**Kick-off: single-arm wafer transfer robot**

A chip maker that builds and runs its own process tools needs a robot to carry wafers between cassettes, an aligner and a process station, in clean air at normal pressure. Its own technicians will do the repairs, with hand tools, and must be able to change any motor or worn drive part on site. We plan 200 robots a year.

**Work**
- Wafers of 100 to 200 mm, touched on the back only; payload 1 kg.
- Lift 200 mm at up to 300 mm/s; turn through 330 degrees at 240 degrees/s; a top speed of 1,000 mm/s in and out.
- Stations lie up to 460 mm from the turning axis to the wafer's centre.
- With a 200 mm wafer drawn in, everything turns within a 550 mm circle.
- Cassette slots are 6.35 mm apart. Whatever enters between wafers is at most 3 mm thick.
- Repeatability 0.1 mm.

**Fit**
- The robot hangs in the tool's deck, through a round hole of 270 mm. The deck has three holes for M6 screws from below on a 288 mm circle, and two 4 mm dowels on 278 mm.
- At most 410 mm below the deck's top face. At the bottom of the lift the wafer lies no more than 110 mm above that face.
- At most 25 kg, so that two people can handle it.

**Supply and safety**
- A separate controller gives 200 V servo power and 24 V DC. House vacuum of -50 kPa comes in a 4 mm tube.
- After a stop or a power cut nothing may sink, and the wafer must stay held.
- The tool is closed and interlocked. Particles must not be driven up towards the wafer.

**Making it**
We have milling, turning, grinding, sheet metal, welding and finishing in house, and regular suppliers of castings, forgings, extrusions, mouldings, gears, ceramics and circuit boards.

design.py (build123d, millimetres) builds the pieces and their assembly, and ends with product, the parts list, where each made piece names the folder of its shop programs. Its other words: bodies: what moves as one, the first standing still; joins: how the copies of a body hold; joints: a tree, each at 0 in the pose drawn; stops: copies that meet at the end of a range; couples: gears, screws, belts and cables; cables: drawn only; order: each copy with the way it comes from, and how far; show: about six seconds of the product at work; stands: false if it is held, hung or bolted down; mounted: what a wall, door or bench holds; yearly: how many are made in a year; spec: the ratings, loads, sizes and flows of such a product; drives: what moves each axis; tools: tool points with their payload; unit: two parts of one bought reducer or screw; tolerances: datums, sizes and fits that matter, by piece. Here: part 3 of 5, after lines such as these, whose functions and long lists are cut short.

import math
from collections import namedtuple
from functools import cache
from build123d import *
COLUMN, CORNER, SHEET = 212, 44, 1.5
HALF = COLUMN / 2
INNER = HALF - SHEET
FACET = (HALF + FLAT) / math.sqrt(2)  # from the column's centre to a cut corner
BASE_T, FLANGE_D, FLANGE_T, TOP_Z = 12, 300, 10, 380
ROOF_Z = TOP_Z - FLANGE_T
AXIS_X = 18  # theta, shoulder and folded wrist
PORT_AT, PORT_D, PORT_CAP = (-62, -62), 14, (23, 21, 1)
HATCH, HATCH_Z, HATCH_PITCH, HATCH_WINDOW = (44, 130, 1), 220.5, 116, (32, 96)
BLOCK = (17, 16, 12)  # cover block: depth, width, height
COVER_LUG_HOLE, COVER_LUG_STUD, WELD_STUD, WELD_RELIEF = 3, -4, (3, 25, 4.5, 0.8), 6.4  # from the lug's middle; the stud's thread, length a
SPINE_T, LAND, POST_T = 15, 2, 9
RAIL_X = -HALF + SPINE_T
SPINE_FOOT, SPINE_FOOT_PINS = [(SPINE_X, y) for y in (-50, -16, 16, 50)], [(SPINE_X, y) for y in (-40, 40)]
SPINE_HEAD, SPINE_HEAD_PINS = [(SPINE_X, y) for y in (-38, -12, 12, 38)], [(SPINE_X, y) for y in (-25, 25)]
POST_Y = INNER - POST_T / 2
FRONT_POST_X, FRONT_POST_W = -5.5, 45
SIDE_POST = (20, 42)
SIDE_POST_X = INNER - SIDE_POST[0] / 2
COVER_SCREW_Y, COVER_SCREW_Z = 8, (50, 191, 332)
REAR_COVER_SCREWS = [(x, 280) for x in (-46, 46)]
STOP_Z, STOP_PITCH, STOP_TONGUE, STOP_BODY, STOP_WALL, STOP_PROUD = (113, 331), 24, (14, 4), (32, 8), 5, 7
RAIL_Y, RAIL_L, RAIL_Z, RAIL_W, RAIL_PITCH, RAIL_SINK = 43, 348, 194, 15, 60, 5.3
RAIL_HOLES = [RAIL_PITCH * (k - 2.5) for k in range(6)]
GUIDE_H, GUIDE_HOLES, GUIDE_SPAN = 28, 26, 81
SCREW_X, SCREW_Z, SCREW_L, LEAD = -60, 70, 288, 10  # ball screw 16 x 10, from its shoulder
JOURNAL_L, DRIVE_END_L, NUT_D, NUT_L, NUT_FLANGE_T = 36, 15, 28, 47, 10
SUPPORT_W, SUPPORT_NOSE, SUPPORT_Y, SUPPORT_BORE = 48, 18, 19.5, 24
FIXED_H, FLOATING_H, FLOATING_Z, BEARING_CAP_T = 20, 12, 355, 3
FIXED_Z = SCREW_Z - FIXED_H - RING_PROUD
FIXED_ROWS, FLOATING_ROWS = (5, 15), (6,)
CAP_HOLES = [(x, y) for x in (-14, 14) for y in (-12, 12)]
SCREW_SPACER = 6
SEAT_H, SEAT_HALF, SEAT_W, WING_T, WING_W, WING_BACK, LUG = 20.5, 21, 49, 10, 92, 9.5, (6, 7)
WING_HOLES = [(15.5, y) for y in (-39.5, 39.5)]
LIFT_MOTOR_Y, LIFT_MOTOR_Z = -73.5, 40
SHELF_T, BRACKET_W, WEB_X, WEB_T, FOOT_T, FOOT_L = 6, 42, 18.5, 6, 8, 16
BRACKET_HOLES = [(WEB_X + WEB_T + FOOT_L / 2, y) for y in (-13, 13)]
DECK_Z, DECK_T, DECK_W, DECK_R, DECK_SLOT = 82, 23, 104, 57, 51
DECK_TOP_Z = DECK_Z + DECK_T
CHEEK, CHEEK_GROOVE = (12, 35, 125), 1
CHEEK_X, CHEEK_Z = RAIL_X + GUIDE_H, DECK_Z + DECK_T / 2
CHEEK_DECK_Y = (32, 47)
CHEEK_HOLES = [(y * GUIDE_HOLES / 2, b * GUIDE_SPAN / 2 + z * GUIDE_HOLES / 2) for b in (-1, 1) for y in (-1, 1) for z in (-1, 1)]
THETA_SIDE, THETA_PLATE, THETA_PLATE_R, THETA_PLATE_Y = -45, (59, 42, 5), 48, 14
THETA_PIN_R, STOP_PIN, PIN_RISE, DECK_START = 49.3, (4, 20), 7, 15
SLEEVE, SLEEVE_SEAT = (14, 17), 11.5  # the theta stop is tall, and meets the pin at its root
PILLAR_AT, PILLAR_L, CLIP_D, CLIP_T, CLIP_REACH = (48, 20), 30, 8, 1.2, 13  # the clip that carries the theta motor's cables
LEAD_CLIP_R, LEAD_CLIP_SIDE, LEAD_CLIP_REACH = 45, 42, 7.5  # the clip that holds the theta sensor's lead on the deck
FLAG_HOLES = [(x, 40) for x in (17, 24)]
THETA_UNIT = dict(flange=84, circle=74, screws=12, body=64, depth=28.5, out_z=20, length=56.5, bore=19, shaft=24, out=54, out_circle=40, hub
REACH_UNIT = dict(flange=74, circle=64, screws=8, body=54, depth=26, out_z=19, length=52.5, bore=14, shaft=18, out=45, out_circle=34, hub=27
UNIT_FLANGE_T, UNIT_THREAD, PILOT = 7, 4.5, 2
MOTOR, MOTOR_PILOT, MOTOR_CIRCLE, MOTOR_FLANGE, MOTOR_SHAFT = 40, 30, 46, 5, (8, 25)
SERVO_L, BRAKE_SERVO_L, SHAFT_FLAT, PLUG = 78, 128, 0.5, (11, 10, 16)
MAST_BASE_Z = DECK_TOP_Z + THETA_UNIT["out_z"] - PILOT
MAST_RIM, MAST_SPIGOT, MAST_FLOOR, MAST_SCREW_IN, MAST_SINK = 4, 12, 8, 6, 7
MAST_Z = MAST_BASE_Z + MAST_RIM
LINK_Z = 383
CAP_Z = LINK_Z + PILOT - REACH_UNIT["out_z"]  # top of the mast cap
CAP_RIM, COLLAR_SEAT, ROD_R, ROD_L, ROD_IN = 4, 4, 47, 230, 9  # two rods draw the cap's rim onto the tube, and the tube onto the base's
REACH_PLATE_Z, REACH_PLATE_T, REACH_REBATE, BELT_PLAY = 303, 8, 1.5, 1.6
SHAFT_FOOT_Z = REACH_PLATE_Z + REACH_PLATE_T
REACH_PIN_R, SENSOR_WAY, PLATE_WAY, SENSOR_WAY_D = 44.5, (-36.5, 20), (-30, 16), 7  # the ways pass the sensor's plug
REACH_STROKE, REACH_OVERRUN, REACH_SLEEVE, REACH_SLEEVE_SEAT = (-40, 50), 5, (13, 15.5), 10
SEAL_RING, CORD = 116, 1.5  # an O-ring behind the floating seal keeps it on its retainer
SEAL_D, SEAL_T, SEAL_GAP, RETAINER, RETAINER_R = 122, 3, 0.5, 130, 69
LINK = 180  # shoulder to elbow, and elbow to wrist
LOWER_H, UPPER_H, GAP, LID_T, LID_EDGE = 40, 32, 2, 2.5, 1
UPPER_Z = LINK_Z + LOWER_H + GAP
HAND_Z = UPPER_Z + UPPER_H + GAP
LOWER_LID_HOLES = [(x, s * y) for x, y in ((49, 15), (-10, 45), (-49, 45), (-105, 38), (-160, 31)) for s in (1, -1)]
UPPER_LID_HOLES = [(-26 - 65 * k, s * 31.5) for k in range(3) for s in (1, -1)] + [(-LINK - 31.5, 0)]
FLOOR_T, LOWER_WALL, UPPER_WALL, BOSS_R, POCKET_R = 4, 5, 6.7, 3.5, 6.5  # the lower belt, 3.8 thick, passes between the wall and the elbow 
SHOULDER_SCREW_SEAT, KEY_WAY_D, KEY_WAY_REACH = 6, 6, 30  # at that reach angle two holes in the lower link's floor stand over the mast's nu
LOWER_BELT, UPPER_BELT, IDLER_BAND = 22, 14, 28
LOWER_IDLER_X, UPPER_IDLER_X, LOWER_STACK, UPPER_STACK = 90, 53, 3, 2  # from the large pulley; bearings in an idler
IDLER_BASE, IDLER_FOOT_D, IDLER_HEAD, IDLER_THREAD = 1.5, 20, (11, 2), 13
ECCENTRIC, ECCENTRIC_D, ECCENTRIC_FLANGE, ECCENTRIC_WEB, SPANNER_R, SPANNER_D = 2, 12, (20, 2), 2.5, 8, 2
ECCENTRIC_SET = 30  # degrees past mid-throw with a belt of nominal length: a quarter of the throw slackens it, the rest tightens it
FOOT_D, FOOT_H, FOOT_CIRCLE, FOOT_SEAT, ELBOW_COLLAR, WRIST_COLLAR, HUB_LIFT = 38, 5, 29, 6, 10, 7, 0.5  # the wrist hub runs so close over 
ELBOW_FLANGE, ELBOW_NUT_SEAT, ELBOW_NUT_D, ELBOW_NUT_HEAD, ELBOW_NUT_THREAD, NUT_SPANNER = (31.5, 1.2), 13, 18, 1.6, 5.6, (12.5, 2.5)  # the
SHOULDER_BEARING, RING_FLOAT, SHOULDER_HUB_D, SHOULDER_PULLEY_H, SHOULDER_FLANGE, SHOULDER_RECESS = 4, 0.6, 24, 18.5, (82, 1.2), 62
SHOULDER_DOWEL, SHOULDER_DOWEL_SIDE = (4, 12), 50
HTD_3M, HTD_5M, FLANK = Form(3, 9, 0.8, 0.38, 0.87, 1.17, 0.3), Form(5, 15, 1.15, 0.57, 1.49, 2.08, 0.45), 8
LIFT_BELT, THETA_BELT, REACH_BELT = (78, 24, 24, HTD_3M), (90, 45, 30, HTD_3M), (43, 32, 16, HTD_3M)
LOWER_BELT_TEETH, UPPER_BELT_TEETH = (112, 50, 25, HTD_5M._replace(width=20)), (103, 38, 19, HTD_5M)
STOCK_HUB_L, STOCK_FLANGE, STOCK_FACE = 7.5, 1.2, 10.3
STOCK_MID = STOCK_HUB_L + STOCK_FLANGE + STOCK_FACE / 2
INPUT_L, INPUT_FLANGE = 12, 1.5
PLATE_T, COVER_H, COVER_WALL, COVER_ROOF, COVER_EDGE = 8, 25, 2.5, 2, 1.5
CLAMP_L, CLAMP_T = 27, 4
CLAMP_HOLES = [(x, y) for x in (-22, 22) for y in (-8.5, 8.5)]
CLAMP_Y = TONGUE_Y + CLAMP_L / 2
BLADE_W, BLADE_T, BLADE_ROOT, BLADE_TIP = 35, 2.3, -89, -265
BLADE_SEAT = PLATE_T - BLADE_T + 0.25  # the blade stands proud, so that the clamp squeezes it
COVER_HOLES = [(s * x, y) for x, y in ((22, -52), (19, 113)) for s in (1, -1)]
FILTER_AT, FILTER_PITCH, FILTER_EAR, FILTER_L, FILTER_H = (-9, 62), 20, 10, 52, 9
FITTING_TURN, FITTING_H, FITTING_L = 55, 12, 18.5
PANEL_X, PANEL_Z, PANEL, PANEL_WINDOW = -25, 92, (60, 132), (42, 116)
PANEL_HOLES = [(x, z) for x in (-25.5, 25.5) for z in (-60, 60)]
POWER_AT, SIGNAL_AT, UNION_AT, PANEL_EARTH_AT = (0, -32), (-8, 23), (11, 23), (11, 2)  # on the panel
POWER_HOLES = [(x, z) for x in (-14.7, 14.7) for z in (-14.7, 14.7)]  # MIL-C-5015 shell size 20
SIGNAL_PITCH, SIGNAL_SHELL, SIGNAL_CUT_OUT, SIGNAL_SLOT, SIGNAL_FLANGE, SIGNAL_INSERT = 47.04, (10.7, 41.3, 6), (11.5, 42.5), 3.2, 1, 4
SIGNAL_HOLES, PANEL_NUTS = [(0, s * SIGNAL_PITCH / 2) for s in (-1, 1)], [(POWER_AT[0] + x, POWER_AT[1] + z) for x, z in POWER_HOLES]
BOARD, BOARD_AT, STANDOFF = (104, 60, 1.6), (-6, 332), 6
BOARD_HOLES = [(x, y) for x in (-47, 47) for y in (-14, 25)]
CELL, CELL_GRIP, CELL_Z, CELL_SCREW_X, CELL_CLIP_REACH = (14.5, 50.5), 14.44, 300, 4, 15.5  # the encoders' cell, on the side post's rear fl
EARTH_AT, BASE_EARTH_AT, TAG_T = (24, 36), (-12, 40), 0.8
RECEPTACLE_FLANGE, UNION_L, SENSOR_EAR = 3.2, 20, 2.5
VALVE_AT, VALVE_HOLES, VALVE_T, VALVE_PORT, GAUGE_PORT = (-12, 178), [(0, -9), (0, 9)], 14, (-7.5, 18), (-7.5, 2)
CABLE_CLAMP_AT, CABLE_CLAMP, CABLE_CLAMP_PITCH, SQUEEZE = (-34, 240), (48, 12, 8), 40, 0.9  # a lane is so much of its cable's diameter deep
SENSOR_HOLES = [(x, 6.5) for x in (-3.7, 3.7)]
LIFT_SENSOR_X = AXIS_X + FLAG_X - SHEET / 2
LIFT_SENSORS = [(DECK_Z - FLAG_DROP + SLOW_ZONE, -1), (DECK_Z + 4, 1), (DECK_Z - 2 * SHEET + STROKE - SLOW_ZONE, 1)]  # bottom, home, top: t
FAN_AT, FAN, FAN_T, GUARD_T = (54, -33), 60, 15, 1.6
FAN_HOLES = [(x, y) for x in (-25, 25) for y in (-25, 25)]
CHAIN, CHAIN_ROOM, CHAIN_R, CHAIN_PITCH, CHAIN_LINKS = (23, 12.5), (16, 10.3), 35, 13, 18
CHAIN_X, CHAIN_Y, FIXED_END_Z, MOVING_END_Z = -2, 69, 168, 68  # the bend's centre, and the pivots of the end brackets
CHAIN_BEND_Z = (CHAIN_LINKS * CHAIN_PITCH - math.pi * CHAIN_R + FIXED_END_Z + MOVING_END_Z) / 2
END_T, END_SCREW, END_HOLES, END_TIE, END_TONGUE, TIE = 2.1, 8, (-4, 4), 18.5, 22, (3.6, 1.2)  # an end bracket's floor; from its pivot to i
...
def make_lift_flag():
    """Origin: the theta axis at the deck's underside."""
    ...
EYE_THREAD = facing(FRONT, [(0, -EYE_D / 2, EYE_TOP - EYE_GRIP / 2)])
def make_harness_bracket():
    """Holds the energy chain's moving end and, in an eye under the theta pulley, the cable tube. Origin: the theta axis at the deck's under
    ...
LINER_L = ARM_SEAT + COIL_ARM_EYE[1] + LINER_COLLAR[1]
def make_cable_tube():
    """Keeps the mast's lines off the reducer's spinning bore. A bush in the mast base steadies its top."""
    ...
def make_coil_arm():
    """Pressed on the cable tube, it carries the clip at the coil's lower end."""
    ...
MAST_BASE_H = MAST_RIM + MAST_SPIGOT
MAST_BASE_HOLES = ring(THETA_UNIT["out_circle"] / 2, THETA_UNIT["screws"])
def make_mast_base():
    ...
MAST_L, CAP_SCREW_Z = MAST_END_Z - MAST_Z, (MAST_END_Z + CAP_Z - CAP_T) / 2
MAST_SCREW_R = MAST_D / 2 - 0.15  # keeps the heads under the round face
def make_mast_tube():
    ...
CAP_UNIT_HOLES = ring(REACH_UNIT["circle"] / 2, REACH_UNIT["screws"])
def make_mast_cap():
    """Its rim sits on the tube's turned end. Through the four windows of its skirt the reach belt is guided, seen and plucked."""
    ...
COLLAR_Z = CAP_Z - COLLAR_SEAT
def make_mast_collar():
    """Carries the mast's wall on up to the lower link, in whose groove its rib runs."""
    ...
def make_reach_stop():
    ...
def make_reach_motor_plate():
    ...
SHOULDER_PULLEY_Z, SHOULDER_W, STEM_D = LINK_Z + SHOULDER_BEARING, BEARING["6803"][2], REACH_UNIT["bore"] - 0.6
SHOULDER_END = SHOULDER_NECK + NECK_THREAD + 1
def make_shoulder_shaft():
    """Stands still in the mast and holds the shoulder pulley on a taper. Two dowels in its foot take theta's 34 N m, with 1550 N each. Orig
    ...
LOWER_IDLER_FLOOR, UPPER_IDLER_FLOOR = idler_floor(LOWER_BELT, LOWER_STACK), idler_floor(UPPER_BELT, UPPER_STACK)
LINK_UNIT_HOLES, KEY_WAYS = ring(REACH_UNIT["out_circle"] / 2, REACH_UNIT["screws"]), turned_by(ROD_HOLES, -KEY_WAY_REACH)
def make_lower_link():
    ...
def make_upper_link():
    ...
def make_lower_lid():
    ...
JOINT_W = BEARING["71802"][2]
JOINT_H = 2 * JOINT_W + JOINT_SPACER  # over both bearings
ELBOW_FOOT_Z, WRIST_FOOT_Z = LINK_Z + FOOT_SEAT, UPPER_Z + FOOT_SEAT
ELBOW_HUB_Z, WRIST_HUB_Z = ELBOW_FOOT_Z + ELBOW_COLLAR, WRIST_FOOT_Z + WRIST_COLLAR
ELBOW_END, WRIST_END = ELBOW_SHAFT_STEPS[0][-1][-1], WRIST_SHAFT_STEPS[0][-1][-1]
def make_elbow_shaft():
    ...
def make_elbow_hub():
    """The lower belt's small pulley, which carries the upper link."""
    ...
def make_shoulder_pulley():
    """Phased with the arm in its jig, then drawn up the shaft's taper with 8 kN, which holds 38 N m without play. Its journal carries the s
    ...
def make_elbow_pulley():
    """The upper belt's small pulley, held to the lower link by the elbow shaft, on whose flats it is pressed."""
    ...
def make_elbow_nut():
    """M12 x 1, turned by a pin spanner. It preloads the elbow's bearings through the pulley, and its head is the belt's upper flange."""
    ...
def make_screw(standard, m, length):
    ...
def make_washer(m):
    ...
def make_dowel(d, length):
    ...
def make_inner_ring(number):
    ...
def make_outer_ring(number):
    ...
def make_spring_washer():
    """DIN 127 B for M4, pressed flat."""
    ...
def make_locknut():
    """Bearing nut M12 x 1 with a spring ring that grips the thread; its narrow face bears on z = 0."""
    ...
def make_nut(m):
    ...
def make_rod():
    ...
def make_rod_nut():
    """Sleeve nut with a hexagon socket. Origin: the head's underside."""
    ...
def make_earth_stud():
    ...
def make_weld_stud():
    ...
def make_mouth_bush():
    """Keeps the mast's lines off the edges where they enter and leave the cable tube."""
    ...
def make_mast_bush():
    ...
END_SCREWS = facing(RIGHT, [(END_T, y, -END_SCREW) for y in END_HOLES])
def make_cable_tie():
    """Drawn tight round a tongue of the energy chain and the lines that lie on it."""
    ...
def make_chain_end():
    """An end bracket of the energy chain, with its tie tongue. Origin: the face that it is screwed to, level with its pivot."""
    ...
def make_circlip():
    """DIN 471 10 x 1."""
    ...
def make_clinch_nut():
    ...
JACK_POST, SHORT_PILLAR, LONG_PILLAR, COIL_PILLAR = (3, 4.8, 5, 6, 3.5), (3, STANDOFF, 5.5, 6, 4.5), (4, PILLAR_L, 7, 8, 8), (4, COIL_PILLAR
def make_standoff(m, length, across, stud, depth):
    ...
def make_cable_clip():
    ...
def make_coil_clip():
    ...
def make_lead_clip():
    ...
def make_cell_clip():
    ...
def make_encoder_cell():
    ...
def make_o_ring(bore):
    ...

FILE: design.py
# ================================================================ Bought drive parts
def rail_section(play):
    half = [(7.5, -play), (7.5, 6.75), (5.5, 8.7), (5.5, 10.2), (7.5, 12), (7.5, 14.25 + play), (6.75, 15 + play)]
    half = [(y + play, z) for y, z in half]
    with BuildSketch(Plane.YZ) as section:
        Polygon(*half, *[(-y, z) for y, z in half[::-1]], align=None)
    return section.sketch


def make_rail():
    with BuildPart() as rail:
        extrude(rail_section(0), amount=RAIL_L / 2, both=True)
        holes = tops([(x, 0) for x in RAIL_HOLES], RAIL_W)
        drilled(holes, CLEAR[4], RAIL_W)
        drilled(holes, 7.5, RAIL_SINK)
    return rail.part


GUIDE_THREADS = [(x * GUIDE_HOLES / 2, y * GUIDE_HOLES / 2) for x in (-1, 1) for y in (-1, 1)]


def make_guide_block():
    with BuildPart() as block:
        with Locations((0, 0, 4.3)):
            Box(39.4, 34, GUIDE_H - 4.3, align=ON)
            Box(61.4, 33, 22.5, align=ON)  # end caps with the wipers
        extrude(rail_section(0.15), amount=31, both=True, mode=Mode.SUBTRACT)
        drilled(tops(GUIDE_THREADS, GUIDE_H), 4, 5)
    return block.part


def shaft_flat(d, z0, z1):
    with Locations((d / 2 - SHAFT_FLAT, 0, z0)):
        Box(d, d, z1 - z0, align=(Align.MIN, Align.CENTER, Align.MIN), mode=Mode.SUBTRACT)


def make_ball_screw():
    end, top = -JOURNAL_L - DRIVE_END_L, SCREW_L + BEARING["6000"][2]
    with BuildPart() as screw:
        revolved([end, (10, -JOURNAL_L), (12, -22), (10.6, -20.5), (12, 0), (16, SCREW_L), (10, top), (9.6, top + 1.1), (10, top + 3)], [end, (0, top + 3)])
        shaft_flat(10, end, -JOURNAL_L)
    return screw.part


def make_ball_nut():
    """Origin: the seating face of its flange."""
    with BuildPart() as nut:
        with BuildSketch():
            Circle(24)
            Rectangle(40, 48, mode=Mode.INTERSECT)
        extrude(amount=-NUT_FLANGE_T)
        Cylinder(NUT_D / 2, NUT_L, align=ON)
        chamfer(nut.edges().filter_by(GeomType.CIRCLE).sort_by(Axis.Z)[-1], 0.8)
        Hole(8)
        drilled(tops(NUT_HOLES, 0), CLEAR[5], NUT_FLANGE_T)
    return nut.part


def make_reducer_housing(unit):
    top = unit["out_z"] - PILOT - 1
    with BuildPart() as housing:
        revolved([-unit["depth"], (unit["body"], 0), (unit["flange"], UNIT_FLANGE_T), (unit["body"], top)], [-unit["depth"], (unit["shaft"] + 0.9, 2), (unit["out"] + 0.9, top)])
        drilled(tops(ring(unit["circle"] / 2, unit["screws"]), UNIT_FLANGE_T), 3.5, UNIT_FLANGE_T)
    return housing.part


def make_reducer_output(unit):
    with BuildPart() as output:
        revolved([2.3, (unit["out"], unit["out_z"])], [2.3, (unit["shaft"] + 0.9, unit["out_z"] - 1), (unit["shaft"] + 5, unit["out_z"])])
        drilled(tops(ring(unit["out_circle"] / 2, unit["screws"]), unit["out_z"]), 3, UNIT_THREAD)
    return output.part


def make_reducer_input(unit):
    low, top = input_z(unit), unit["out_z"] + 1
    with BuildPart() as shaft:
        revolved([low, (unit["hub"], -unit["depth"] - 0.4), (unit["shaft"], top)], [low, (unit["bore"], top)])
        drilled(bottoms(ring(unit["hub_circle"] / 2, 6), low), 3, UNIT_THREAD)
    return shaft.part


def plug_at(length, encoder):
    """Middle of a servo's power or encoder connector."""
    return (6, MOTOR / 2 + 5, 12 - length) if encoder else (-6, MOTOR / 2 + 5, -length / 2)

@cache
def make_servo(length):
    """Origin: the middle of the flange's face; the shaft points up."""
    with BuildPart() as case:
        with BuildSketch():
            RectangleRounded(MOTOR, MOTOR, 3)
        extrude(amount=-length)
        with BuildSketch() as reliefs:
            with PolarLocations(MOTOR_CIRCLE / 2 + 5, 4, 45):
                SlotCenterToCenter(10, 8.6)
        slab(reliefs.sketch, -length, -MOTOR_FLANGE, Mode.SUBTRACT)
        Cylinder(MOTOR_PILOT / 2 - 0.01, 2.5, align=ON)
        with Locations(plug_at(length, False), plug_at(length, True)):
            Box(*PLUG)
        drilled(tops(MOTOR_HOLES, 0), CLEAR[4], MOTOR_FLANGE)
        drilled(tops([(0, 0)], 2.5), MOTOR_SHAFT[0] + 0.2, 22.7)
    return case.part


def make_servo_shaft():
    d, length = MOTOR_SHAFT
    with BuildPart() as shaft:
        revolved([-20, (d, length)], [-20, (0, length)])
        shaft_flat(d, 4, length)
    return shaft.part


def set_screw_places(bore):
    """One set screw bears on the shaft's flat, the other square to it."""
    return facing(RIGHT, [(bore / 2 - SHAFT_FLAT + 4, 0, STOCK_HUB_L / 2)]) + facing(BACK, [(0, bore / 2 + 4, STOCK_HUB_L / 2)])


def make_stock_pulley(teeth, bore, open_end=False):
    """Origin: the hub's end. With an open end it has one flange only, and slides into its belt."""
    rim, low = round(tip_d(teeth) + 3.8), STOCK_HUB_L + STOCK_FLANGE
    top = low + STOCK_FACE + STOCK_FLANGE
    with BuildPart() as pulley:
        revolved([0, (bore + 8, STOCK_HUB_L), (rim, low), *([(tip_d(teeth), top)] if open_end else [(tip_d(teeth), low + STOCK_FACE), (rim, top)])], [0, (bore, top)])
        tooth_grooves(teeth, 0, low, top if open_end else low + STOCK_FACE)
        drilled([place * Pos(0, 0, 1) for place in set_screw_places(bore)], 4, 6)
    return pulley.part


def make_belt(belt, wheels):
    """Origin: the first pulley's axis, at mid-width; the second pulley lies along x."""
    count, *_, form = belt
    half, middle = count * form.pitch / 2, form.tooth_h - form.tooth_r
    root = polar(middle, FLANK)[1] + form.tooth_r / polar(1, FLANK)[0]
    tooth = [(-root, 0), *[(-s, middle + h) for s, h in (polar(form.tooth_r, angle) for angle in (FLANK, 60, 120, 180 - FLANK))], (root, 0)]
    teeth = [belt_point(wheels, k * form.pitch + s, -form.land - h) for k in range(count) for s, h in tooth if 0 < k * form.pitch + s < half]
    with BuildPart() as loop:
        with BuildSketch():
            with BuildLine():
                arcs = [[(x + (r + form.back) * math.cos(t), y + (r + form.back) * math.sin(t)) for t in (a, (a + b) / 2, b)] for (x, y, r), a, b, _ in wraps(wheels)]
                for arc in arcs:
                    ThreePointArc(*arc)
                for arc, following in zip(arcs, arcs[1:]):
                    Line(arc[-1], following[0])
                mirror(about=Plane.XZ)
            make_face()
            Polygon(*[(x, -y) for x, y in teeth], *teeth[::-1], align=None, mode=Mode.SUBTRACT)
        extrude(amount=form.width / 2, both=True)
    return loop.part


# ================================================================ Bought electric and vacuum parts
def make_slot_sensor():
    """The beam crosses the slot 9 above the seat; the lead leaves the ear's end."""
    with BuildPart() as sensor:
        with BuildSketch():
            with Locations((0, -3)):
                RectangleRounded(13.4, 13, 2, align=(Align.CENTER, Align.MIN))
        extrude(amount=SENSOR_EAR)
        Box(13.4, 6, 12, align=ON)
        with Locations((0, 0, 6)):
            Box(6, 6, 6, align=ON, mode=Mode.SUBTRACT)
        drilled(tops(SENSOR_HOLES, SENSOR_EAR), 3.2, SENSOR_EAR)
    return sensor.part


def make_cable_bush():
    with BuildPart() as bush:
        revolved([-1, (SENSOR_WAY_D + 3, 0), (SENSOR_WAY_D, REACH_PLATE_T + 0.1), (SENSOR_WAY_D + 0.6, SENSOR_WAY_D - 0.4, REACH_PLATE_T + 2)], [-1, (SENSOR_WAY_D - 1.4, REACH_PLATE_T + 2)])
        Box(SENSOR_WAY_D, 1, 4, align=(Align.MIN, Align.CENTER, Align.CENTER), mode=Mode.SUBTRACT)  # split, to go round a lead that has its plug
        with Locations((0, 0, 1)):
            Box(2 * SENSOR_WAY_D, 1, 2 * REACH_PLATE_T, align=ON, mode=Mode.SUBTRACT)
    return bush.part


def make_earth_tag():
    with BuildPart() as tag:
        with BuildSketch():
            Circle(4)
            Rectangle(12, 4, align=(Align.MAX, Align.CENTER))
            Circle(2.15, mode=Mode.SUBTRACT)
        extrude(amount=TAG_T)
        with Locations(Pos(-10, 0, 2.2) * Rot(0, 90, 0)):
            Cylinder(2.1, 7)
    return tag.part


def make_fan_frame():
    with BuildPart() as frame:
        with BuildSketch():
            RectangleRounded(FAN, FAN, 4)
            Circle(28.5, mode=Mode.SUBTRACT)
        extrude(amount=FAN_T)
        Cylinder(15.5, 3, align=ON)
        with PolarLocations(22, 3, -90):
            Box(15, 3.8, 3, align=ON)
        drilled(tops(FAN_HOLES, FAN_T), 4.3, FAN_T)
    return frame.part


def make_fan_guard():
    with BuildPart() as guard:
        with Locations(*FAN_HOLES):
            Cylinder(4.5, GUARD_T, align=ON)
        with Locations(*[Pos(0, 0, 2) * Rot(0, 0, 45 + 90 * k) * Pos(18.1, 0) * Rot(0, 90, 0) for k in range(4)]):
            Cylinder(0.9, 27.4)
        with Locations((0, 0, 2)):
            for r in (5.5, 13, 20.5, 28):
                Torus(r, 0.7)
        drilled(tops(FAN_HOLES, GUARD_T), CLEAR[4], GUARD_T)
    return guard.part


def make_fan_rotor():
    with BuildPart() as rotor:
        with Locations((0, 0, 3.4)):
            Cylinder(15.5, FAN_T - 4, align=ON)
        with Locations(*[Rot(0, 0, 360 * k / 7) * Pos(19.5, 0, FAN_T / 2 + 1.4) * Rot(40, 0, 0) for k in range(7)]):
            Box(14, 15, 1)
    return rotor.part


def make_power_receptacle():
    """MIL-C-5015 box receptacle of shell size 20. Origin: the flange's back."""
    with BuildPart() as receptacle:
        with BuildSketch():
            RectangleRounded(38.1, 38.1, 4)
        extrude(amount=RECEPTACLE_FLANGE)
        Cylinder(15.9, 22, align=ON)
        Cylinder(14.3, 14, align=UNDER)
        drilled(tops([(0, 0)], 22), 26, 13)
        with Locations(*[(x, y, 9) for x, y in ring(9.5, 11) + ring(4, 6)]):
            Cylinder(0.8, 9, align=ON)
        drilled(tops(POWER_HOLES, RECEPTACLE_FLANGE), 3.2, RECEPTACLE_FLANGE)
    return receptacle.part


def make_signal_socket():
    """D-sub of shell size B, with two threaded inserts riveted behind its flange. Origin: the flange's front."""
    with BuildPart() as dsub:
        with BuildSketch():
            RectangleRounded(12.5, 53, 1)
        extrude(amount=-SIGNAL_FLANGE)
        with BuildSketch():
            RectangleRounded(*SIGNAL_SHELL[:2], 2)
        extrude(amount=-SIGNAL_FLANGE - SIGNAL_SHELL[2])
        with Locations(*SIGNAL_HOLES):
            Cylinder(2.4, SIGNAL_INSERT, align=UNDER)
        with BuildSketch() as shell:
            Trapezoid(39.5, 8, 80, rotation=90)
            fillet(shell.vertices(), 2)
        extrude(amount=6)
        drilled(tops([(-1.42, 2.77 * (k - 5.5)) for k in range(12)] + [(1.42, 2.77 * (k - 6)) for k in range(13)], 6), 1.1, 4)
        drilled(tops(SIGNAL_HOLES, 0), 3, SIGNAL_INSERT)
    return dsub.part


def hexagon(across, z0, z1):
    with BuildSketch() as flats:
        RegularPolygon(across / 2, 6, major_radius=False, rotation=30)
    slab(flats.sketch, z0, z1)


def make_bulkhead_union():
    """Origin: the face that bears on the panel."""
    with BuildPart() as union:
        revolved([-UNION_L, (8, 3 - UNION_L), (12, 4), (8, 11)], [-UNION_L, (4.2, -6), (3, -3), (4.2, 11)])
        hexagon(14, 0, 4)
        drilled(tops([(0, 0)], 11), 4.2, 14)
    return union.part


def make_union_nut():
    with BuildPart() as nut:
        hexagon(15, 0, 2.5)
        Hole(6)
    return nut.part


def make_valve():
    """Its ports lie in line along y; the coil stands out along x."""
    with BuildPart() as valve:
        Box(24, 26, VALVE_T, align=ON)
        with Locations((12, 0, 0)):
            Box(22, 15, VALVE_T, align=(Align.MIN, Align.CENTER, Align.MIN))
        with Locations(Pos(VALVE_PORT[0], 0, VALVE_T / 2) * Rot(90, 0, 0)):
            Cylinder(4.25, 2 * VALVE_PORT[1])
            Cylinder(1.25, 2 * VALVE_PORT[1], mode=Mode.SUBTRACT)
        for way in (BACK, FRONT):
            drilled(facing(way, [(VALVE_PORT[0], way[1] * VALVE_PORT[1], VALVE_T / 2)]), 4.2, 12)
        drilled(tops(VALVE_HOLES, VALVE_T), 3.2, VALVE_T)
        drilled(tops([GAUGE_PORT], VALVE_T), 5, 4.5)
        drilled(tops([GAUGE_PORT], VALVE_T), 2, VALVE_T / 2)
    return valve.part


def make_filter():
    with BuildPart() as body:
        with Locations(Pos(0, 0, FILTER_H) * Rot(90, 0, 0)):
            Cylinder(6.5, FILTER_L - 12)
            Cylinder(4.5, FILTER_L)
        Box(10, 10, FILTER_H - 3, align=ON)
        with Locations((-5, 0, 0)):
            Box(FILTER_EAR + 9, FILTER_PITCH + 8, 2, align=(Align.MIN, Align.CENTER, Align.MIN))
        for way in (BACK, FRONT):
            drilled(facing(way, [(0, way[1] * FILTER_L / 2, FILTER_H)]), 4.2, FILTER_L / 2)
        drilled(tops(shifted(FILTER_HOLES, -FILTER_AT[0], -FILTER_AT[1]), 2), 3.2, 2)
    return body.part


def make_elbow_fitting():
    """The tube goes in from +x."""
    with BuildPart() as fitting:
        Cylinder(2.5, 4, align=UNDER)
        hexagon(8, 0, 4)
        with Locations((0, 0, 4)):
            Cylinder(5.25, FITTING_H + 1.5, align=ON)
        with Locations(Pos(0, 0, FITTING_H) * Rot(0, 90, 0)):
            Cylinder(5, FITTING_L - 2.2, align=ON)
            Cylinder(4, FITTING_L, align=ON)
        drilled(bottoms([(0, 0)], -4), 2.5, FITTING_H + 5)
        drilled(facing(RIGHT, [(FITTING_L, 0, FITTING_H)]), 4.2, FITTING_L)
    return fitting.part


def make_vacuum_switch():
    with BuildPart() as switch:
        revolved([-4, (5, 0), (9, 3), (12, 17)], [-4, (2.5, 4), (0, 17)])
        hexagon(10, 0.5, 3)
    return switch.part


# ================================================================ Places
def on_axis(z, x=0, y=0):
    return Pos(AXIS_X + x, y, z)


def within(frame, places):
    return [frame * place for place in places]


def inside(x, z, out=0):
    """On the rear upright's inner face; y points up."""
    return Location(Plane(origin=(x, INNER - POST_T - out, z), x_dir=RIGHT, z_dir=FRONT))


def on_spine(x, y, z, x_dir):
    return Location(Plane(origin=(x, y, z), x_dir=x_dir, z_dir=RIGHT))


def spun(angle):
    return Rot(0, 0, angle)


FLIP = Rot(180, 0, 0)
PANEL_AT = inside(PANEL_X, PANEL_Z, -POST_T - SHEET)
BLOCKS = [spun(side) * Pos(FACET - SHEET, along, z) for blocks, z in ((LOW_BLOCKS, BASE_T), (HIGH_BLOCKS, ROOF_Z - BLOCK[2])) for side, along in blocks]
LUGS = [spun(COVER_LUG[0]) * Pos(FACET - SHEET, COVER_LUG[1] - COVER_LUG_HOLE, z) for z in (BASE_T, ROOF_Z - BLOCK[2])]
LUG_STUDS = [lug * place for lug in LUGS for place in facing(LEFT, [(0, COVER_LUG_STUD, BLOCK[2] / 2)])]
CHEEKS = [on_spine(CHEEK_X, s * RAIL_Y, CHEEK_Z, (0, s, 0)) for s in (-1, 1)]
LIFT_SENSOR_PLACES = [inside(LIFT_SENSOR_X, z) * spun(90 - 90 * way) for z, way in LIFT_SENSORS]
SENSORS = LIFT_SENSOR_PLACES + [on_axis(DECK_TOP_Z, THETA_PIN_R), on_axis(CAP_Z, -REACH_PIN_R)]
LOWER, UPPER, HAND = on_axis(LINK_Z), on_axis(UPPER_Z), on_axis(HAND_Z)
ELBOW_HUB, WRIST_HUB = on_axis(ELBOW_HUB_Z, -LINK), on_axis(WRIST_HUB_Z)
LOWER_IDLERS = within(LOWER, [Pos(-LOWER_IDLER_X, s * LOWER_IDLER_Y, LOWER_IDLER_FLOOR) * spun(s * ECCENTRIC_SET) for s in (1, -1)])
UPPER_IDLERS = within(UPPER, [Pos(-UPPER_IDLER_X, s * UPPER_IDLER_Y, UPPER_IDLER_FLOOR) * spun(s * ECCENTRIC_SET) for s in (1, -1)])
LOWER_IDLER_BEARINGS, UPPER_IDLER_BEARINGS = ([place * Pos(0, 0, IDLER_BASE + k * BEARING[IDLER][2]) for place in places for k in range(stack)] for places, stack in ((LOWER_IDLERS, LOWER_STACK), (UPPER_IDLERS, UPPER_STACK)))
ECCENTRICS = [place * Pos(-ECCENTRIC, 0, -ECCENTRIC_WEB) for place in LOWER_IDLERS + UPPER_IDLERS]
IDLER_SCREWS = [place * Pos(ECCENTRIC, 0, -ECCENTRIC_FLANGE[1]) * FLIP for place in ECCENTRICS]
TUBE_BUSHES = [on_axis(SHAFT_FOOT_Z + SHOULDER_END), on_axis(ELBOW_FOOT_Z + ELBOW_END, -LINK), on_axis(WRIST_FOOT_Z + WRIST_END)]
JOINT_BEARINGS = [hub * Pos(0, 0, z) for hub in (ELBOW_HUB, WRIST_HUB) for z in (0, JOINT_H - JOINT_W)]
THRUST_BEARINGS = [Pos(SCREW_X, 0, SCREW_Z - k * BEARING["7001"][2]) for k in (2, 1)]
SPACER_Z = SCREW_Z - 2 * BEARING["7001"][2] - SCREW_SPACER
LOCKNUTS = [Pos(SCREW_X, 0, SPACER_Z) * FLIP, on_axis(SHOULDER_PULLEY_Z + SHOULDER_PULLEY_H), WRIST_HUB * Pos(0, 0, JOINT_H)]
HUB_WASHERS = within(HAND, tops(HUB_HOLES, PLATE_T))

# Each motor's belt runs along x of its frame, from the driven pulley
LIFT_BELT_Z = SCREW_Z - JOURNAL_L - STOCK_MID
THETA_INPUT_Z, REACH_INPUT_Z = DECK_TOP_Z + input_z(THETA_UNIT), CAP_Z + input_z(REACH_UNIT)
THETA_BELT_Z, REACH_BELT_Z = (z - (INPUT_L + INPUT_FLANGE) / 2 for z in (THETA_INPUT_Z, REACH_INPUT_Z))
LIFT_DRIVE, THETA_DRIVE, REACH_DRIVE = Pos(SCREW_X, 0, 0) * spun(LIFT_SIDE), on_axis(0) * spun(THETA_SIDE), on_axis(0)
LIFT_MOTOR = Pos(LIFT_MOTOR_X, LIFT_MOTOR_Y, LIFT_MOTOR_Z) * spun(90) * FLIP
THETA_MOTOR = THETA_DRIVE * Pos(THETA_CENTRES, 0, DECK_Z) * FLIP
REACH_MOTOR = REACH_DRIVE * Pos(REACH_CENTRES, 0, REACH_PLATE_Z) * spun(180)
LIFT_ROTOR = LIFT_DRIVE * Pos(LIFT_CENTRES, 0, LIFT_MOTOR_Z) * FLIP * spun(far_start(LIFT_BELT))
THETA_ROTOR = THETA_MOTOR * spun(far_start(THETA_BELT))
REACH_ROTOR = REACH_DRIVE * Pos(REACH_CENTRES, 0, REACH_PLATE_Z) * spun(far_start(REACH_BELT))
SCREW_PULLEY = LIFT_DRIVE * Pos(0, 0, LIFT_BELT_Z + STOCK_MID) * FLIP
LIFT_PINION = LIFT_ROTOR * Pos(0, 0, LIFT_MOTOR_Z - LIFT_BELT_Z - STOCK_MID)
THETA_PINION = THETA_ROTOR * Pos(0, 0, DECK_Z - THETA_BELT_Z - STOCK_MID)
REACH_PINION = REACH_ROTOR * Pos(0, 0, REACH_BELT_Z - STOCK_MID - REACH_PLATE_Z)
BRACKET_WASHERS = tops(shifted(BRACKET_HOLES, LIFT_MOTOR_X, LIFT_MOTOR_Y), BASE_T + FOOT_T)
PLATE_WASHERS = within(THETA_DRIVE, bottoms(THETA_PLATE_HOLES, DECK_Z - THETA_PLATE[2]))
MOTOR_SCREWS = bottoms(MOTOR_HOLES, -MOTOR_FLANGE)
REACH_WASHERS = within(REACH_MOTOR, MOTOR_SCREWS)
CLIP = on_axis(DECK_Z - PILLAR_L, *PILLAR_AT) * FLIP * Pos(-CLIP_REACH, 0, 0)
COIL_ARM_AT = on_axis(COIL_ARM_Z) * spun(COIL_START)
COIL_CLIPS = [COIL_ARM_AT * Pos(COIL_R, 0, COIL_ARM[2]) * spun(180), on_axis(REACH_PLATE_Z - COIL_PILLAR_L, -COIL_R) * FLIP]
LEAD_CLIP = on_axis(DECK_TOP_Z) * spun(LEAD_CLIP_SIDE) * Pos(LEAD_CLIP_R, 0, 0)
CHAIN_BEND = Location(Plane(origin=(CHAIN_X, CHAIN_Y, CHAIN_BEND_Z), x_dir=RIGHT, z_dir=FRONT))
CHAIN_ENDS = [Pos(FIXED_END_X, CHAIN_Y, FIXED_END_Z), Pos(MOVING_END_X, CHAIN_Y, MOVING_END_Z)]
FIXED_END_SCREWS, MOVING_END_SCREWS = (within(end, END_SCREWS) for end in CHAIN_ENDS)
CELL_CLIP = Location(Plane(origin=(SIDE_POST_X + CELL_SCREW_X - CELL_CLIP_REACH, SIDE_POST[1] / 2, CELL_Z), x_dir=RIGHT, z_dir=BACK))
CELL_AT = CELL_CLIP * Pos(0, CELL[1] / 2, CELL_GRIP / 2 + CLIP_T) * Rot(90, 0, 0)
CLIP_WASHER, CELL_WASHER = CLIP * Pos(CLIP_REACH, 0, 2 * CLIP_T), CELL_CLIP * Pos(CELL_CLIP_REACH, 0, 2 * CLIP_T)
COIL_WASHERS = [clip * Pos(CLIP_REACH, 0, 2 * CLIP_T) for clip in COIL_CLIPS]
EARTH_TAGS = [inside(*EARTH_AT), Pos(*BASE_EARTH_AT, BASE_T) * spun(-90), PANEL_AT * Pos(*PANEL_EARTH_AT, SHEET) * spun(90)]
EARTH_HEADS = [tag * Pos(0, 0, TAG_T + SPRING_WASHER_T) for tag in EARTH_TAGS]
VACUUM_SWITCH = inside(*VALVE_AT) * Pos(*GAUGE_PORT, VALVE_T)

SCREWS = {  # standard, thread, length, places
    "Stop screw": ("ISO7380", 3, 12, facing(LEFT, [(-HALF, s * STOP_PITCH / 2, z) for z in STOP_Z for s in (-1, 1)])),
    "Rail screw": ("ISO4762", 4, 16, facing(RIGHT, [(RAIL_X + RAIL_W - RAIL_SINK, s * RAIL_Y, RAIL_Z + z) for s in (-1, 1) for z in RAIL_HOLES])),
    "Bearing cap screw": ("ISO4762", 3, 8, tops(shifted(CAP_HOLES, SCREW_X), SCREW_Z + BEARING_CAP_T)),
    "Support screw": ("ISO4762", 4, 55, facing(RIGHT, [(SCREW_X + SUPPORT_NOSE, s * SUPPORT_Y, z + row) for z, rows in ((FIXED_Z, FIXED_ROWS), (FLOATING_Z, FLOATING_ROWS)) for row in rows for s in (-1, 1)])),
    "Ball nut screw": ("ISO4762", 5, 20, bottoms(shifted(NUT_HOLES, SCREW_X), DECK_TOP_Z - NUT_FLANGE_T)),
    "Screw pulley set screw": ("ISO4026", 4, 4, within(SCREW_PULLEY, set_screw_places(10))),
    "Lift set screw": ("ISO4026", 4, 4, within(LIFT_PINION, set_screw_places(8))),
    "Theta set screw": ("ISO4026", 4, 4, within(THETA_PINION, set_screw_places(8))),
    "Reach set screw": ("ISO4026", 4, 4, within(REACH_PINION, set_screw_places(8))),
    "Deck screw": ("ISO4762", 5, 20, facing(LEFT, [(CHEEK_X, s * y, CHEEK_Z) for s in (-1, 1) for y in CHEEK_DECK_Y])),
    "Guide screw": ("ISO4762", 4, 16, [place for cheek in CHEEKS for place in within(cheek, tops(CHEEK_HOLES, CHEEK[0]))]),
    "Nut seat screw": ("ISO4762", 5, 20, tops(shifted(WING_HOLES, SCREW_X), DECK_TOP_Z + WING_T)),
    "Flag screw": ("ISO7380", 3, 6, bottoms(shifted(FLAG_HOLES, AXIS_X), DECK_Z - SHEET)),
    "Theta pulley screw": ("ISO4762", 3, 16, within(THETA_DRIVE, bottoms(ring(THETA_UNIT["hub_circle"] / 2, 6), THETA_INPUT_Z - INPUT_L))),
    "Theta reducer screw": ("ISO4762", 3, 12, tops(shifted(DECK_UNIT_HOLES, AXIS_X), DECK_TOP_Z + UNIT_FLANGE_T)),
    "Theta sensor screw": ("ISO7380", 3, 8, tops(shifted(THETA_SENSOR_HOLES, AXIS_X), DECK_TOP_Z + SENSOR_EAR)),
    "Theta stop screw": ("ISO4762", 5, 20, tops([(AXIS_X - THETA_PIN_R, 0)], DECK_TOP_Z + SLEEVE_SEAT)),
    "Clip screw": ("ISO4762", 4, 8, [CLIP_WASHER * Pos(0, 0, WASHER[4][2])]),
    "Lead clip screw": ("ISO7380", 4, 10, [LEAD_CLIP * Pos(LEAD_CLIP_REACH, 0, 2 * CLIP_T)]),
    "Harness bracket screw": ("ISO4762", 4, 35, bottoms(shifted(HANGER_HOLES, AXIS_X), DECK_Z + HANGER_BEAM[0])),
    "Cable tube set screw": ("ISO4026", 3, 5, within(on_axis(DECK_Z), EYE_THREAD)),
    "Lower coil screw": ("ISO4762", 4, 12, [COIL_WASHERS[0] * Pos(0, 0, WASHER[4][2])]),
    "Upper coil screw": ("ISO4762", 4, 10, [COIL_WASHERS[1] * Pos(0, 0, WASHER[4][2])]),
    "Chain block screw": ("ISO10642", 4, 16, within(inside(*CHAIN_BLOCK_AT), bottoms(CHAIN_BLOCK_HOLES, -POST_T))),
    "Fixed end screw": ("ISO10642", 3, 10, FIXED_END_SCREWS),
    "Moving end screw": ("ISO10642", 3, 10, MOVING_END_SCREWS),
    "Theta motor screw": ("ISO4762", 4, 10, within(THETA_MOTOR, MOTOR_SCREWS)),
    "Theta plate screw": ("ISO4762", 4, 12, [place * Pos(0, 0, WASHER[4][2]) for place in PLATE_WASHERS]),
    "Mast base screw": ("ISO4762", 3, 10, tops(shifted(MAST_BASE_HOLES, AXIS_X), MAST_BASE_Z + MAST_FLOOR)),
    "Mast foot screw": ("ISO10642", 3, 8, within(on_axis(0), radial(MAST_SCREW_R, MAST_Z + MAST_SCREW_IN))),
    "Mast head screw": ("ISO10642", 3, 8, within(on_axis(0), radial(MAST_SCREW_R, CAP_SCREW_Z))),
    "Reach pulley screw": ("ISO4762", 3, 16, within(REACH_DRIVE, bottoms(ring(REACH_UNIT["hub_circle"] / 2, 6), REACH_INPUT_Z - INPUT_L))),
    "Reach reducer screw": ("ISO4762", 3, 12, tops(shifted(CAP_UNIT_HOLES, AXIS_X), CAP_Z + UNIT_FLANGE_T)),
    "Reach sensor screw": ("ISO7380", 3, 8, tops(shifted(REACH_SENSOR_HOLES, AXIS_X), CAP_Z + SENSOR_EAR)),
    "Reach stop screw": ("ISO4762", 5, 20, tops(shifted(REACH_STOPS, AXIS_X), CAP_Z + REACH_SLEEVE_SEAT)),
    "Shoulder shaft screw": ("ISO4762", 3, 12, bottoms(shifted(SHOULDER_FOOT_HOLES, AXIS_X), REACH_PLATE_Z)),
    "Reach plate screw": ("ISO4762", 3, 12, bottoms(shifted(SKIRT_HOLES, AXIS_X), REACH_PLATE_Z)),
    "Reach motor screw": ("ISO4762", 3, 10, [place * Pos(0, 0, WASHER[3][2]) for place in REACH_WASHERS]),
    "Fan screw": ("ISO4762", 4, 25, tops(shifted(FAN_HOLES, *FAN_AT), BASE_T + FAN_T + GUARD_T)),
    "Bracket screw": ("ISO4762", 6, 20, [place * Pos(0, 0, WASHER[6][2]) for place in BRACKET_WASHERS]),
    "Lift motor screw": ("ISO4762", 4, 10, within(LIFT_MOTOR, MOTOR_SCREWS)),
    "Low block screw": ("ISO10642", 3, 20, bottoms(block_holes(LOW_BLOCKS), 0)),
    "High block screw": ("ISO10642", 3, 20, tops(block_holes(HIGH_BLOCKS), TOP_Z)),
    "Spine foot screw": ("ISO4762", 5, 16, bottoms(SPINE_FOOT, 6)),
    "Spine head screw": ("ISO4762", 5, 16, tops(SPINE_HEAD, TOP_Z - 5.2)),
    "Post foot screw": ("ISO4762", 4, 16, bottoms(POST_HOLES, 5)),
    "Post head screw": ("ISO4762", 4, 16, tops(POST_HOLES, TOP_Z - 4.2)),
    "Retainer screw": ("ISO7380", 3, 6, bottoms(shifted(RETAINER_HOLES, AXIS_X), ROOF_Z - SHEET)),
    "Receptacle screw": ("ISO4762", 3, 8, within(PANEL_AT, bottoms(shifted(POWER_HOLES, *POWER_AT), -RECEPTACLE_FLANGE))),
    "Panel screw": ("ISO7380", 3, 8, within(PANEL_AT, bottoms(PANEL_HOLES, 0))),
    "Board screw": ("ISO7380", 3, 5, within(inside(*BOARD_AT), tops(BOARD_HOLES, STANDOFF + BOARD[2]))),
    "Earth screw": ("ISO4762", 4, 8, EARTH_HEADS[:2]),
    "Cell clip screw": ("ISO4762", 4, 10, [CELL_WASHER * Pos(0, 0, WASHER[4][2])]),
    "Valve screw": ("ISO4762", 3, 20, within(inside(*VALVE_AT), tops(VALVE_HOLES, VALVE_T))),
    "Cable clamp screw": ("ISO4762", 3, 16, within(inside(*CABLE_CLAMP_AT), tops(CABLE_CLAMP_HOLES, CABLE_CLAMP[2]))),
    "Lift sensor screw": ("ISO7380", 3, 8, [inside(x, z, SENSOR_EAR) for x, z in LIFT_SENSOR_HOLES]),
    "Shoulder screw": ("ISO4762", 3, 8, within(LOWER, tops(LINK_UNIT_HOLES, SHOULDER_SCREW_SEAT))),
    "Elbow foot screw": ("ISO10642", 3, 10, within(LOWER, bottoms(shifted(FOOT_HOLES, -LINK), 0))),
    "Lower idler screw": ("ISO10642", 4, 16, IDLER_SCREWS[:2]),
    "Lower lid screw": ("ISO10642", 2.5, 8, within(LOWER, tops(LOWER_LID_HOLES, LOWER_H))),
    "Elbow hub screw": ("ISO10642", 3, 10, within(UPPER, tops(shifted(HUB_HOLES, -LINK), FLOOR_T))),
    "Wrist foot screw": ("ISO10642", 3, 10, within(UPPER, bottoms(FOOT_HOLES, 0))),

    "Upper idler screw": ("ISO10642", 4, 16, IDLER_SCREWS[2:]),
    "Upper lid screw": ("ISO10642", 2.5, 8, within(UPPER, tops(UPPER_LID_HOLES, UPPER_H))),
    "Wrist hub screw": ("ISO4762", 3, 16, [place * Pos(0, 0, WASHER[3][2]) for place in HUB_WASHERS]),
    "Filter screw": ("ISO7380", 3, 8, within(HAND, tops(FILTER_HOLES, PLATE_T + 2))),
    "Wrist cover screw": ("ISO10642", 3, 16, within(HAND, bottoms(COVER_HOLES, 0))),
    "Blade screw": ("ISO10642", 3, 10, within(HAND, tops(shifted(CLAMP_HOLES, 0, CLAMP_Y), BLADE_SEAT + BLADE_T + CLAMP_T))),
    "Front cover screw": ("ISO7380", 3, 6, facing(RIGHT, [(HALF, -COVER_SCREW_Y, z) for z in COVER_SCREW_Z]) + [on_facet(*at) for at in FRONT_FACET_SCREWS]),
    "Cover lug screw": ("ISO10642", 3, 20, bottoms(block_holes([COVER_LUG]), 0) + tops(block_holes([COVER_LUG]), TOP_Z)),
    "Rear cover screw": ("ISO7380", 3, 6, facing(RIGHT, [(HALF, COVER_SCREW_Y, z) for z in COVER_SCREW_Z]) + [on_facet(*at) for at in REAR_FACET_SCREWS] + facing(BACK, [(x, HALF, z) for x, z in REAR_COVER_SCREWS])),
    "Hatch screw": ("ISO7380", 3, 6, [on_facet(HATCH_SIDE, 0, z, HATCH[2]) for z in HATCH_LEVELS]),
}


def screws(name):
    *size, places = SCREWS[name]
    return [place * make_screw(*size) for place in places]


def copied(piece, places):
    return [place * piece for place in places]


if __name__ == "__main__":
    assembly = Compound(children=[
        # ---- Column
        Pos(0, 0, 0) * make_base_plate(),  # Base plate-1
        Pos(0, 0, ROOF_Z) * make_flange(),  # Flange-1
        Pos(*PORT_AT, TOP_Z) * make_port_cap(),  # Port cap-1
        Pos(-HALF, 0, BASE_T) * make_spine(),  # Spine-1
        *copied(make_dowel(4, 16), tops(SPINE_FOOT_PINS, BASE_T - 8) + tops(SPINE_HEAD_PINS, ROOF_Z - 8)),  # Spine dowel
        *copied(make_lift_stop(), [on_spine(STOP_WALL - HALF, 0, z, BACK) for z in STOP_Z]),  # Lift stop
        Pos(FRONT_POST_X, -POST_Y, BASE_T) * make_front_post(),  # Front post-1
        Pos(SIDE_POST_X, 0, BASE_T) * make_side_post(),  # Side post-1
        Pos(0, POST_Y, BASE_T) * make_rear_upright(),  # Rear upright-1
        *copied(make_cover_block(), BLOCKS),  # Cover block
        Pos(0, 0, COVER_Z) * make_front_cover(),  # Front cover-1
        *copied(make_weld_stud(), LUG_STUDS),  # Cover stud
        *copied(make_cover_lug(), LUGS),  # Cover lug
        *copied(make_nut(3), [stud * Pos(0, 0, BLOCK[0]) for stud in LUG_STUDS]),  # Cover lug nut
        Pos(0, 0, COVER_Z) * make_rear_cover(),  # Rear cover-1
        on_facet(HATCH_SIDE, 0, HATCH_Z) * make_hatch(),  # Hatch-1
        *copied(make_clinch_nut(), [on_facet(HATCH_SIDE, 0, z, -SHEET) * FLIP for z in HATCH_LEVELS]),  # Hatch nut
        on_axis(ROOF_Z) * make_mast_seal(),  # Mast seal-1
        on_axis(ROOF_Z + SEAL_T - 0.4 * CORD) * make_o_ring(SEAL_RING),  # Mast O-ring-1
        on_axis(ROOF_Z - SHEET) * make_seal_retainer(),  # Seal retainer-1
        Pos(*FAN_AT, BASE_T) * make_fan_frame(),  # Fan-1
        Pos(*FAN_AT, BASE_T) * make_fan_rotor(),  # Fan rotor-1
        Pos(*FAN_AT, BASE_T + FAN_T) * make_fan_guard(),  # Fan guard-1
        # ---- Electrics and vacuum in the column
        PANEL_AT * make_connector_panel(),  # Connector panel-1
        *copied(make_clinch_nut(), within(PANEL_AT, tops(PANEL_NUTS, SHEET))),  # Panel nut
        PANEL_AT * Pos(*POWER_AT, 0) * FLIP * make_power_receptacle(),  # Power receptacle-1
        PANEL_AT * Pos(*SIGNAL_AT, SHEET) * FLIP * make_signal_socket(),  # Signal socket-1
        *copied(make_standoff(*JACK_POST), within(PANEL_AT, bottoms(shifted(SIGNAL_HOLES, *SIGNAL_AT), 0))),  # Jack post
        PANEL_AT * Pos(*UNION_AT, 0) * FLIP * make_bulkhead_union(),  # Vacuum union-1
        PANEL_AT * Pos(*UNION_AT, SHEET) * make_union_nut(),  # Union nut-1
        *copied(make_standoff(*SHORT_PILLAR), within(inside(*BOARD_AT), tops(BOARD_HOLES, 0))),  # Board standoff
        inside(*BOARD_AT, STANDOFF) * make_junction_board(),  # Junction board-1
        CELL_AT * make_encoder_cell(),  # Encoder cell-1
        CELL_CLIP * make_cell_clip(),  # Cell clip-1
        CELL_WASHER * make_washer(4),  # Cell clip washer-1
        *copied(make_earth_tag(), EARTH_TAGS),  # Earth tag
        *copied(make_spring_washer(), [tag * Pos(0, 0, TAG_T) for tag in EARTH_TAGS]),  # Earth washer
        PANEL_AT * Pos(*PANEL_EARTH_AT, 0) * make_earth_stud(),  # Earth stud-1
        EARTH_HEADS[2] * make_nut(4),  # Earth nut-1
        inside(*VALVE_AT) * make_valve(),  # Vacuum valve-1
        VACUUM_SWITCH * make_vacuum_switch(),  # Vacuum switch-1
        inside(*CABLE_CLAMP_AT) * make_cable_clamp(),  # Cable clamp-1
        *copied(make_slot_sensor(), SENSORS),  # Slot sensor
        # ---- Lift
        *copied(make_rail(), [on_spine(RAIL_X, s * RAIL_Y, RAIL_Z, UP) for s in (-1, 1)]),  # Rail
        *copied(make_guide_block(), [on_spine(RAIL_X, s * RAIL_Y, CHEEK_Z + b * GUIDE_SPAN / 2, UP) for b in (-1, 1) for s in (-1, 1)]),  # Guide block
        LIFT_DRIVE * Pos(0, 0, SCREW_Z) * make_ball_screw(),  # Ball screw-1
        Pos(SCREW_X, 0, DECK_TOP_Z) * make_ball_nut(),  # Ball nut-1
        Pos(SCREW_X, 0, DECK_TOP_Z) * make_nut_seat(),  # Nut seat-1
        Pos(SCREW_X, 0, FIXED_Z) * make_fixed_support(),  # Fixed support-1
        Pos(SCREW_X, 0, SCREW_Z) * make_bearing_cap(),  # Bearing cap-1
        *copied(make_inner_ring("7001"), THRUST_BEARINGS),  # Thrust bearing inner
        *copied(make_outer_ring("7001"), THRUST_BEARINGS),  # Thrust bearing outer
        Pos(SCREW_X, 0, SPACER_Z) * make_screw_spacer(),  # Screw spacer-1
        *copied(make_locknut(), LOCKNUTS),  # Locknut
        Pos(SCREW_X, 0, FLOATING_Z) * make_floating_support(),  # Floating support-1
        Pos(SCREW_X, 0, SCREW_Z + SCREW_L) * make_inner_ring("6000"),  # Floating bearing inner-1
        Pos(SCREW_X, 0, SCREW_Z + SCREW_L) * make_outer_ring("6000"),  # Floating bearing outer-1
        Pos(SCREW_X, 0, SCREW_Z + SCREW_L + BEARING["6000"][2]) * make_circlip(),  # Circlip-1
        SCREW_PULLEY * make_stock_pulley(LIFT_BELT[1], 10),  # Screw pulley-1
        Pos(LIFT_MOTOR_X, LIFT_MOTOR_Y, BASE_T) * make_lift_motor_bracket(),  # Lift motor bracket-1
        *copied(make_washer(6), BRACKET_WASHERS),  # Bracket washer
        LIFT_MOTOR * make_servo(BRAKE_SERVO_L),  # Lift motor-1
        LIFT_ROTOR * make_servo_shaft(),  # Lift motor shaft-1
        LIFT_PINION * make_stock_pulley(LIFT_BELT[2], 8),  # Lift motor pulley-1
        LIFT_DRIVE * Pos(0, 0, LIFT_BELT_Z) * make_belt(LIFT_BELT, two_wheels(LIFT_BELT, LIFT_CENTRES)),  # Lift belt-1
        # ---- Carriage and theta drive
        on_axis(DECK_Z) * make_carriage_deck(),  # Carriage deck-1
        *copied(make_carriage_cheek(), CHEEKS),  # Carriage cheek
        on_axis(DECK_Z) * make_lift_flag(),  # Lift flag-1
        on_axis(DECK_TOP_Z, -THETA_PIN_R) * make_theta_stop(),  # Theta stop-1
        CLIP * Pos(CLIP_REACH, 0, -PILLAR_L) * make_standoff(*LONG_PILLAR),  # Clip pillar-1
        CLIP * make_cable_clip(),  # Cable clip-1
        CLIP_WASHER * make_washer(4),  # Clip washer-1
        on_axis(DECK_TOP_Z) * spun(DECK_START) * make_reducer_housing(THETA_UNIT),  # Theta reducer housing-1
        on_axis(DECK_TOP_Z) * make_reducer_output(THETA_UNIT),  # Theta reducer output-1
        THETA_DRIVE * Pos(0, 0, DECK_TOP_Z) * make_reducer_input(THETA_UNIT),  # Theta reducer input-1
        THETA_DRIVE * Pos(0, 0, THETA_INPUT_Z) * make_theta_pulley(),  # Theta pulley-1
        THETA_DRIVE * Pos(THETA_CENTRES, 0, DECK_Z - THETA_PLATE[2]) * make_theta_motor_plate(),  # Theta motor plate-1
        *copied(make_washer(4), PLATE_WASHERS),  # Theta plate washer
        THETA_MOTOR * make_servo(SERVO_L),  # Theta motor-1
        THETA_ROTOR * make_servo_shaft(),  # Theta motor shaft-1
        THETA_PINION * make_stock_pulley(THETA_BELT[2], 8),  # Theta motor pulley-1
        THETA_DRIVE * Pos(0, 0, THETA_BELT_Z) * make_belt(THETA_BELT, two_wheels(THETA_BELT, THETA_CENTRES)),  # Theta belt-1
        # ---- Mast and reach drive
        on_axis(MAST_BASE_Z) * make_mast_base(),  # Mast base-1
        on_axis(DECK_TOP_Z + PIN_RISE, THETA_PIN_R) * make_dowel(*STOP_PIN),  # Theta pin-1
        *copied(make_rod(), within(on_axis(0), tops(ROD_HOLES, MAST_BASE_Z + MAST_BASE_H - ROD_IN + ROD_L))),  # Mast rod
        *copied(make_rod_nut(), within(on_axis(0), tops(ROD_HOLES, CAP_Z))),  # Mast rod nut
        on_axis(MAST_Z) * make_mast_tube(),  # Mast tube-1
        on_axis(CAP_Z) * make_mast_cap(),  # Mast cap-1
        on_axis(COLLAR_Z) * make_mast_collar(),  # Mast collar-1
        *copied(make_reach_stop(), within(on_axis(0), tops(REACH_STOPS, CAP_Z))),  # Reach stop
        on_axis(CAP_Z) * make_reducer_housing(REACH_UNIT),  # Reach reducer housing-1
        on_axis(CAP_Z) * make_reducer_output(REACH_UNIT),  # Reach reducer output-1
        on_axis(CAP_Z) * make_reducer_input(REACH_UNIT),  # Reach reducer input-1
        on_axis(REACH_INPUT_Z) * make_reach_pulley(),  # Reach pulley-1
        on_axis(REACH_PLATE_Z) * make_reach_motor_plate(),  # Reach motor plate-1
        on_axis(REACH_PLATE_Z, *PLATE_WAY) * make_cable_bush(),  # Cable bush-1
        REACH_MOTOR * make_servo(SERVO_L),  # Reach motor-1
        *copied(make_washer(3), REACH_WASHERS),  # Reach motor washer
        REACH_ROTOR * make_servo_shaft(),  # Reach motor shaft-1
        REACH_PINION * make_stock_pulley(REACH_BELT[2], 8, open_end=True),  # Reach motor pulley-1
        on_axis(REACH_BELT_Z) * make_belt(REACH_BELT, two_wheels(REACH_BELT, REACH_CENTRES)),  # Reach belt-1
        on_axis(SHAFT_FOOT_Z) * make_shoulder_shaft(),  # Shoulder shaft-1
        *copied(make_dowel(*SHOULDER_DOWEL), within(on_axis(0), tops(SHOULDER_DOWEL_HOLES, SHAFT_FOOT_Z + FOOT_H - SHOULDER_DOWEL[1]))),  # Shoulder dowel
        on_axis(SHOULDER_PULLEY_Z) * make_inner_ring("6803"),  # Shoulder bearing inner-1
        on_axis(SHOULDER_PULLEY_Z) * make_outer_ring("6803"),  # Shoulder bearing outer-1
        on_axis(SHOULDER_PULLEY_Z) * make_shoulder_pulley(),  # Shoulder pulley-1
        # ---- Moving harness
        inside(*CHAIN_BLOCK_AT) * make_chain_block(),  # Chain block-1
        *copied(make_chain_end(), CHAIN_ENDS),  # Energy chain end
        *copied(make_cable_tie(), [end * Pos((CHAIN[1] - END_T) / 2, 0, -END_TIE) for end in CHAIN_ENDS]),  # Cable tie
        on_axis(DECK_Z) * make_harness_bracket(),  # Harness bracket-1
        LEAD_CLIP * make_lead_clip(),  # Lead clip-1
        on_axis(LINER_Z) * make_cable_tube(),  # Cable tube-1
        *copied(make_mouth_bush(), [on_axis(LINER_Z - EYE_LIP) * FLIP, on_axis(LINER_Z + LINER_L)]),  # Mouth bush
        on_axis(MAST_BASE_Z + MAST_FLOOR + 4) * make_mast_bush(),  # Mast bush-1
        COIL_ARM_AT * make_coil_arm(),  # Coil arm-1
        on_axis(REACH_PLATE_Z, *COIL_PILLAR_AT) * FLIP * make_standoff(*COIL_PILLAR),  # Coil pillar-1
        *copied(make_coil_clip(), COIL_CLIPS),  # Coil clip
        *copied(make_washer(4), COIL_WASHERS),  # Coil clip washer
        # ---- Links
        LOWER * make_lower_link(),  # Lower link-1
        on_axis(LINK_Z + LOWER_H - LID_T) * make_lower_lid(),  # Lower lid-1
        on_axis(CAP_Z + PIN_RISE, -REACH_PIN_R) * make_dowel(*STOP_PIN),  # Reach pin-1
        on_axis(LINK_Z + LOWER_BELT) * spun(180) * make_belt(LOWER_BELT_TEETH, with_idlers(LOWER_BELT_TEETH, LOWER_IDLER_Y)),  # Lower belt-1
        on_axis(ELBOW_FOOT_Z, -LINK) * make_elbow_shaft(),  # Elbow shaft-1
        ELBOW_HUB * make_elbow_hub(),  # Elbow hub-1
        ELBOW_HUB * Pos(0, 0, JOINT_H) * make_elbow_pulley(),  # Elbow pulley-1
        ELBOW_HUB * Pos(0, 0, JOINT_H + ELBOW_NUT_SEAT) * make_elbow_nut(),  # Elbow nut-1
        UPPER * make_upper_link(),  # Upper link-1
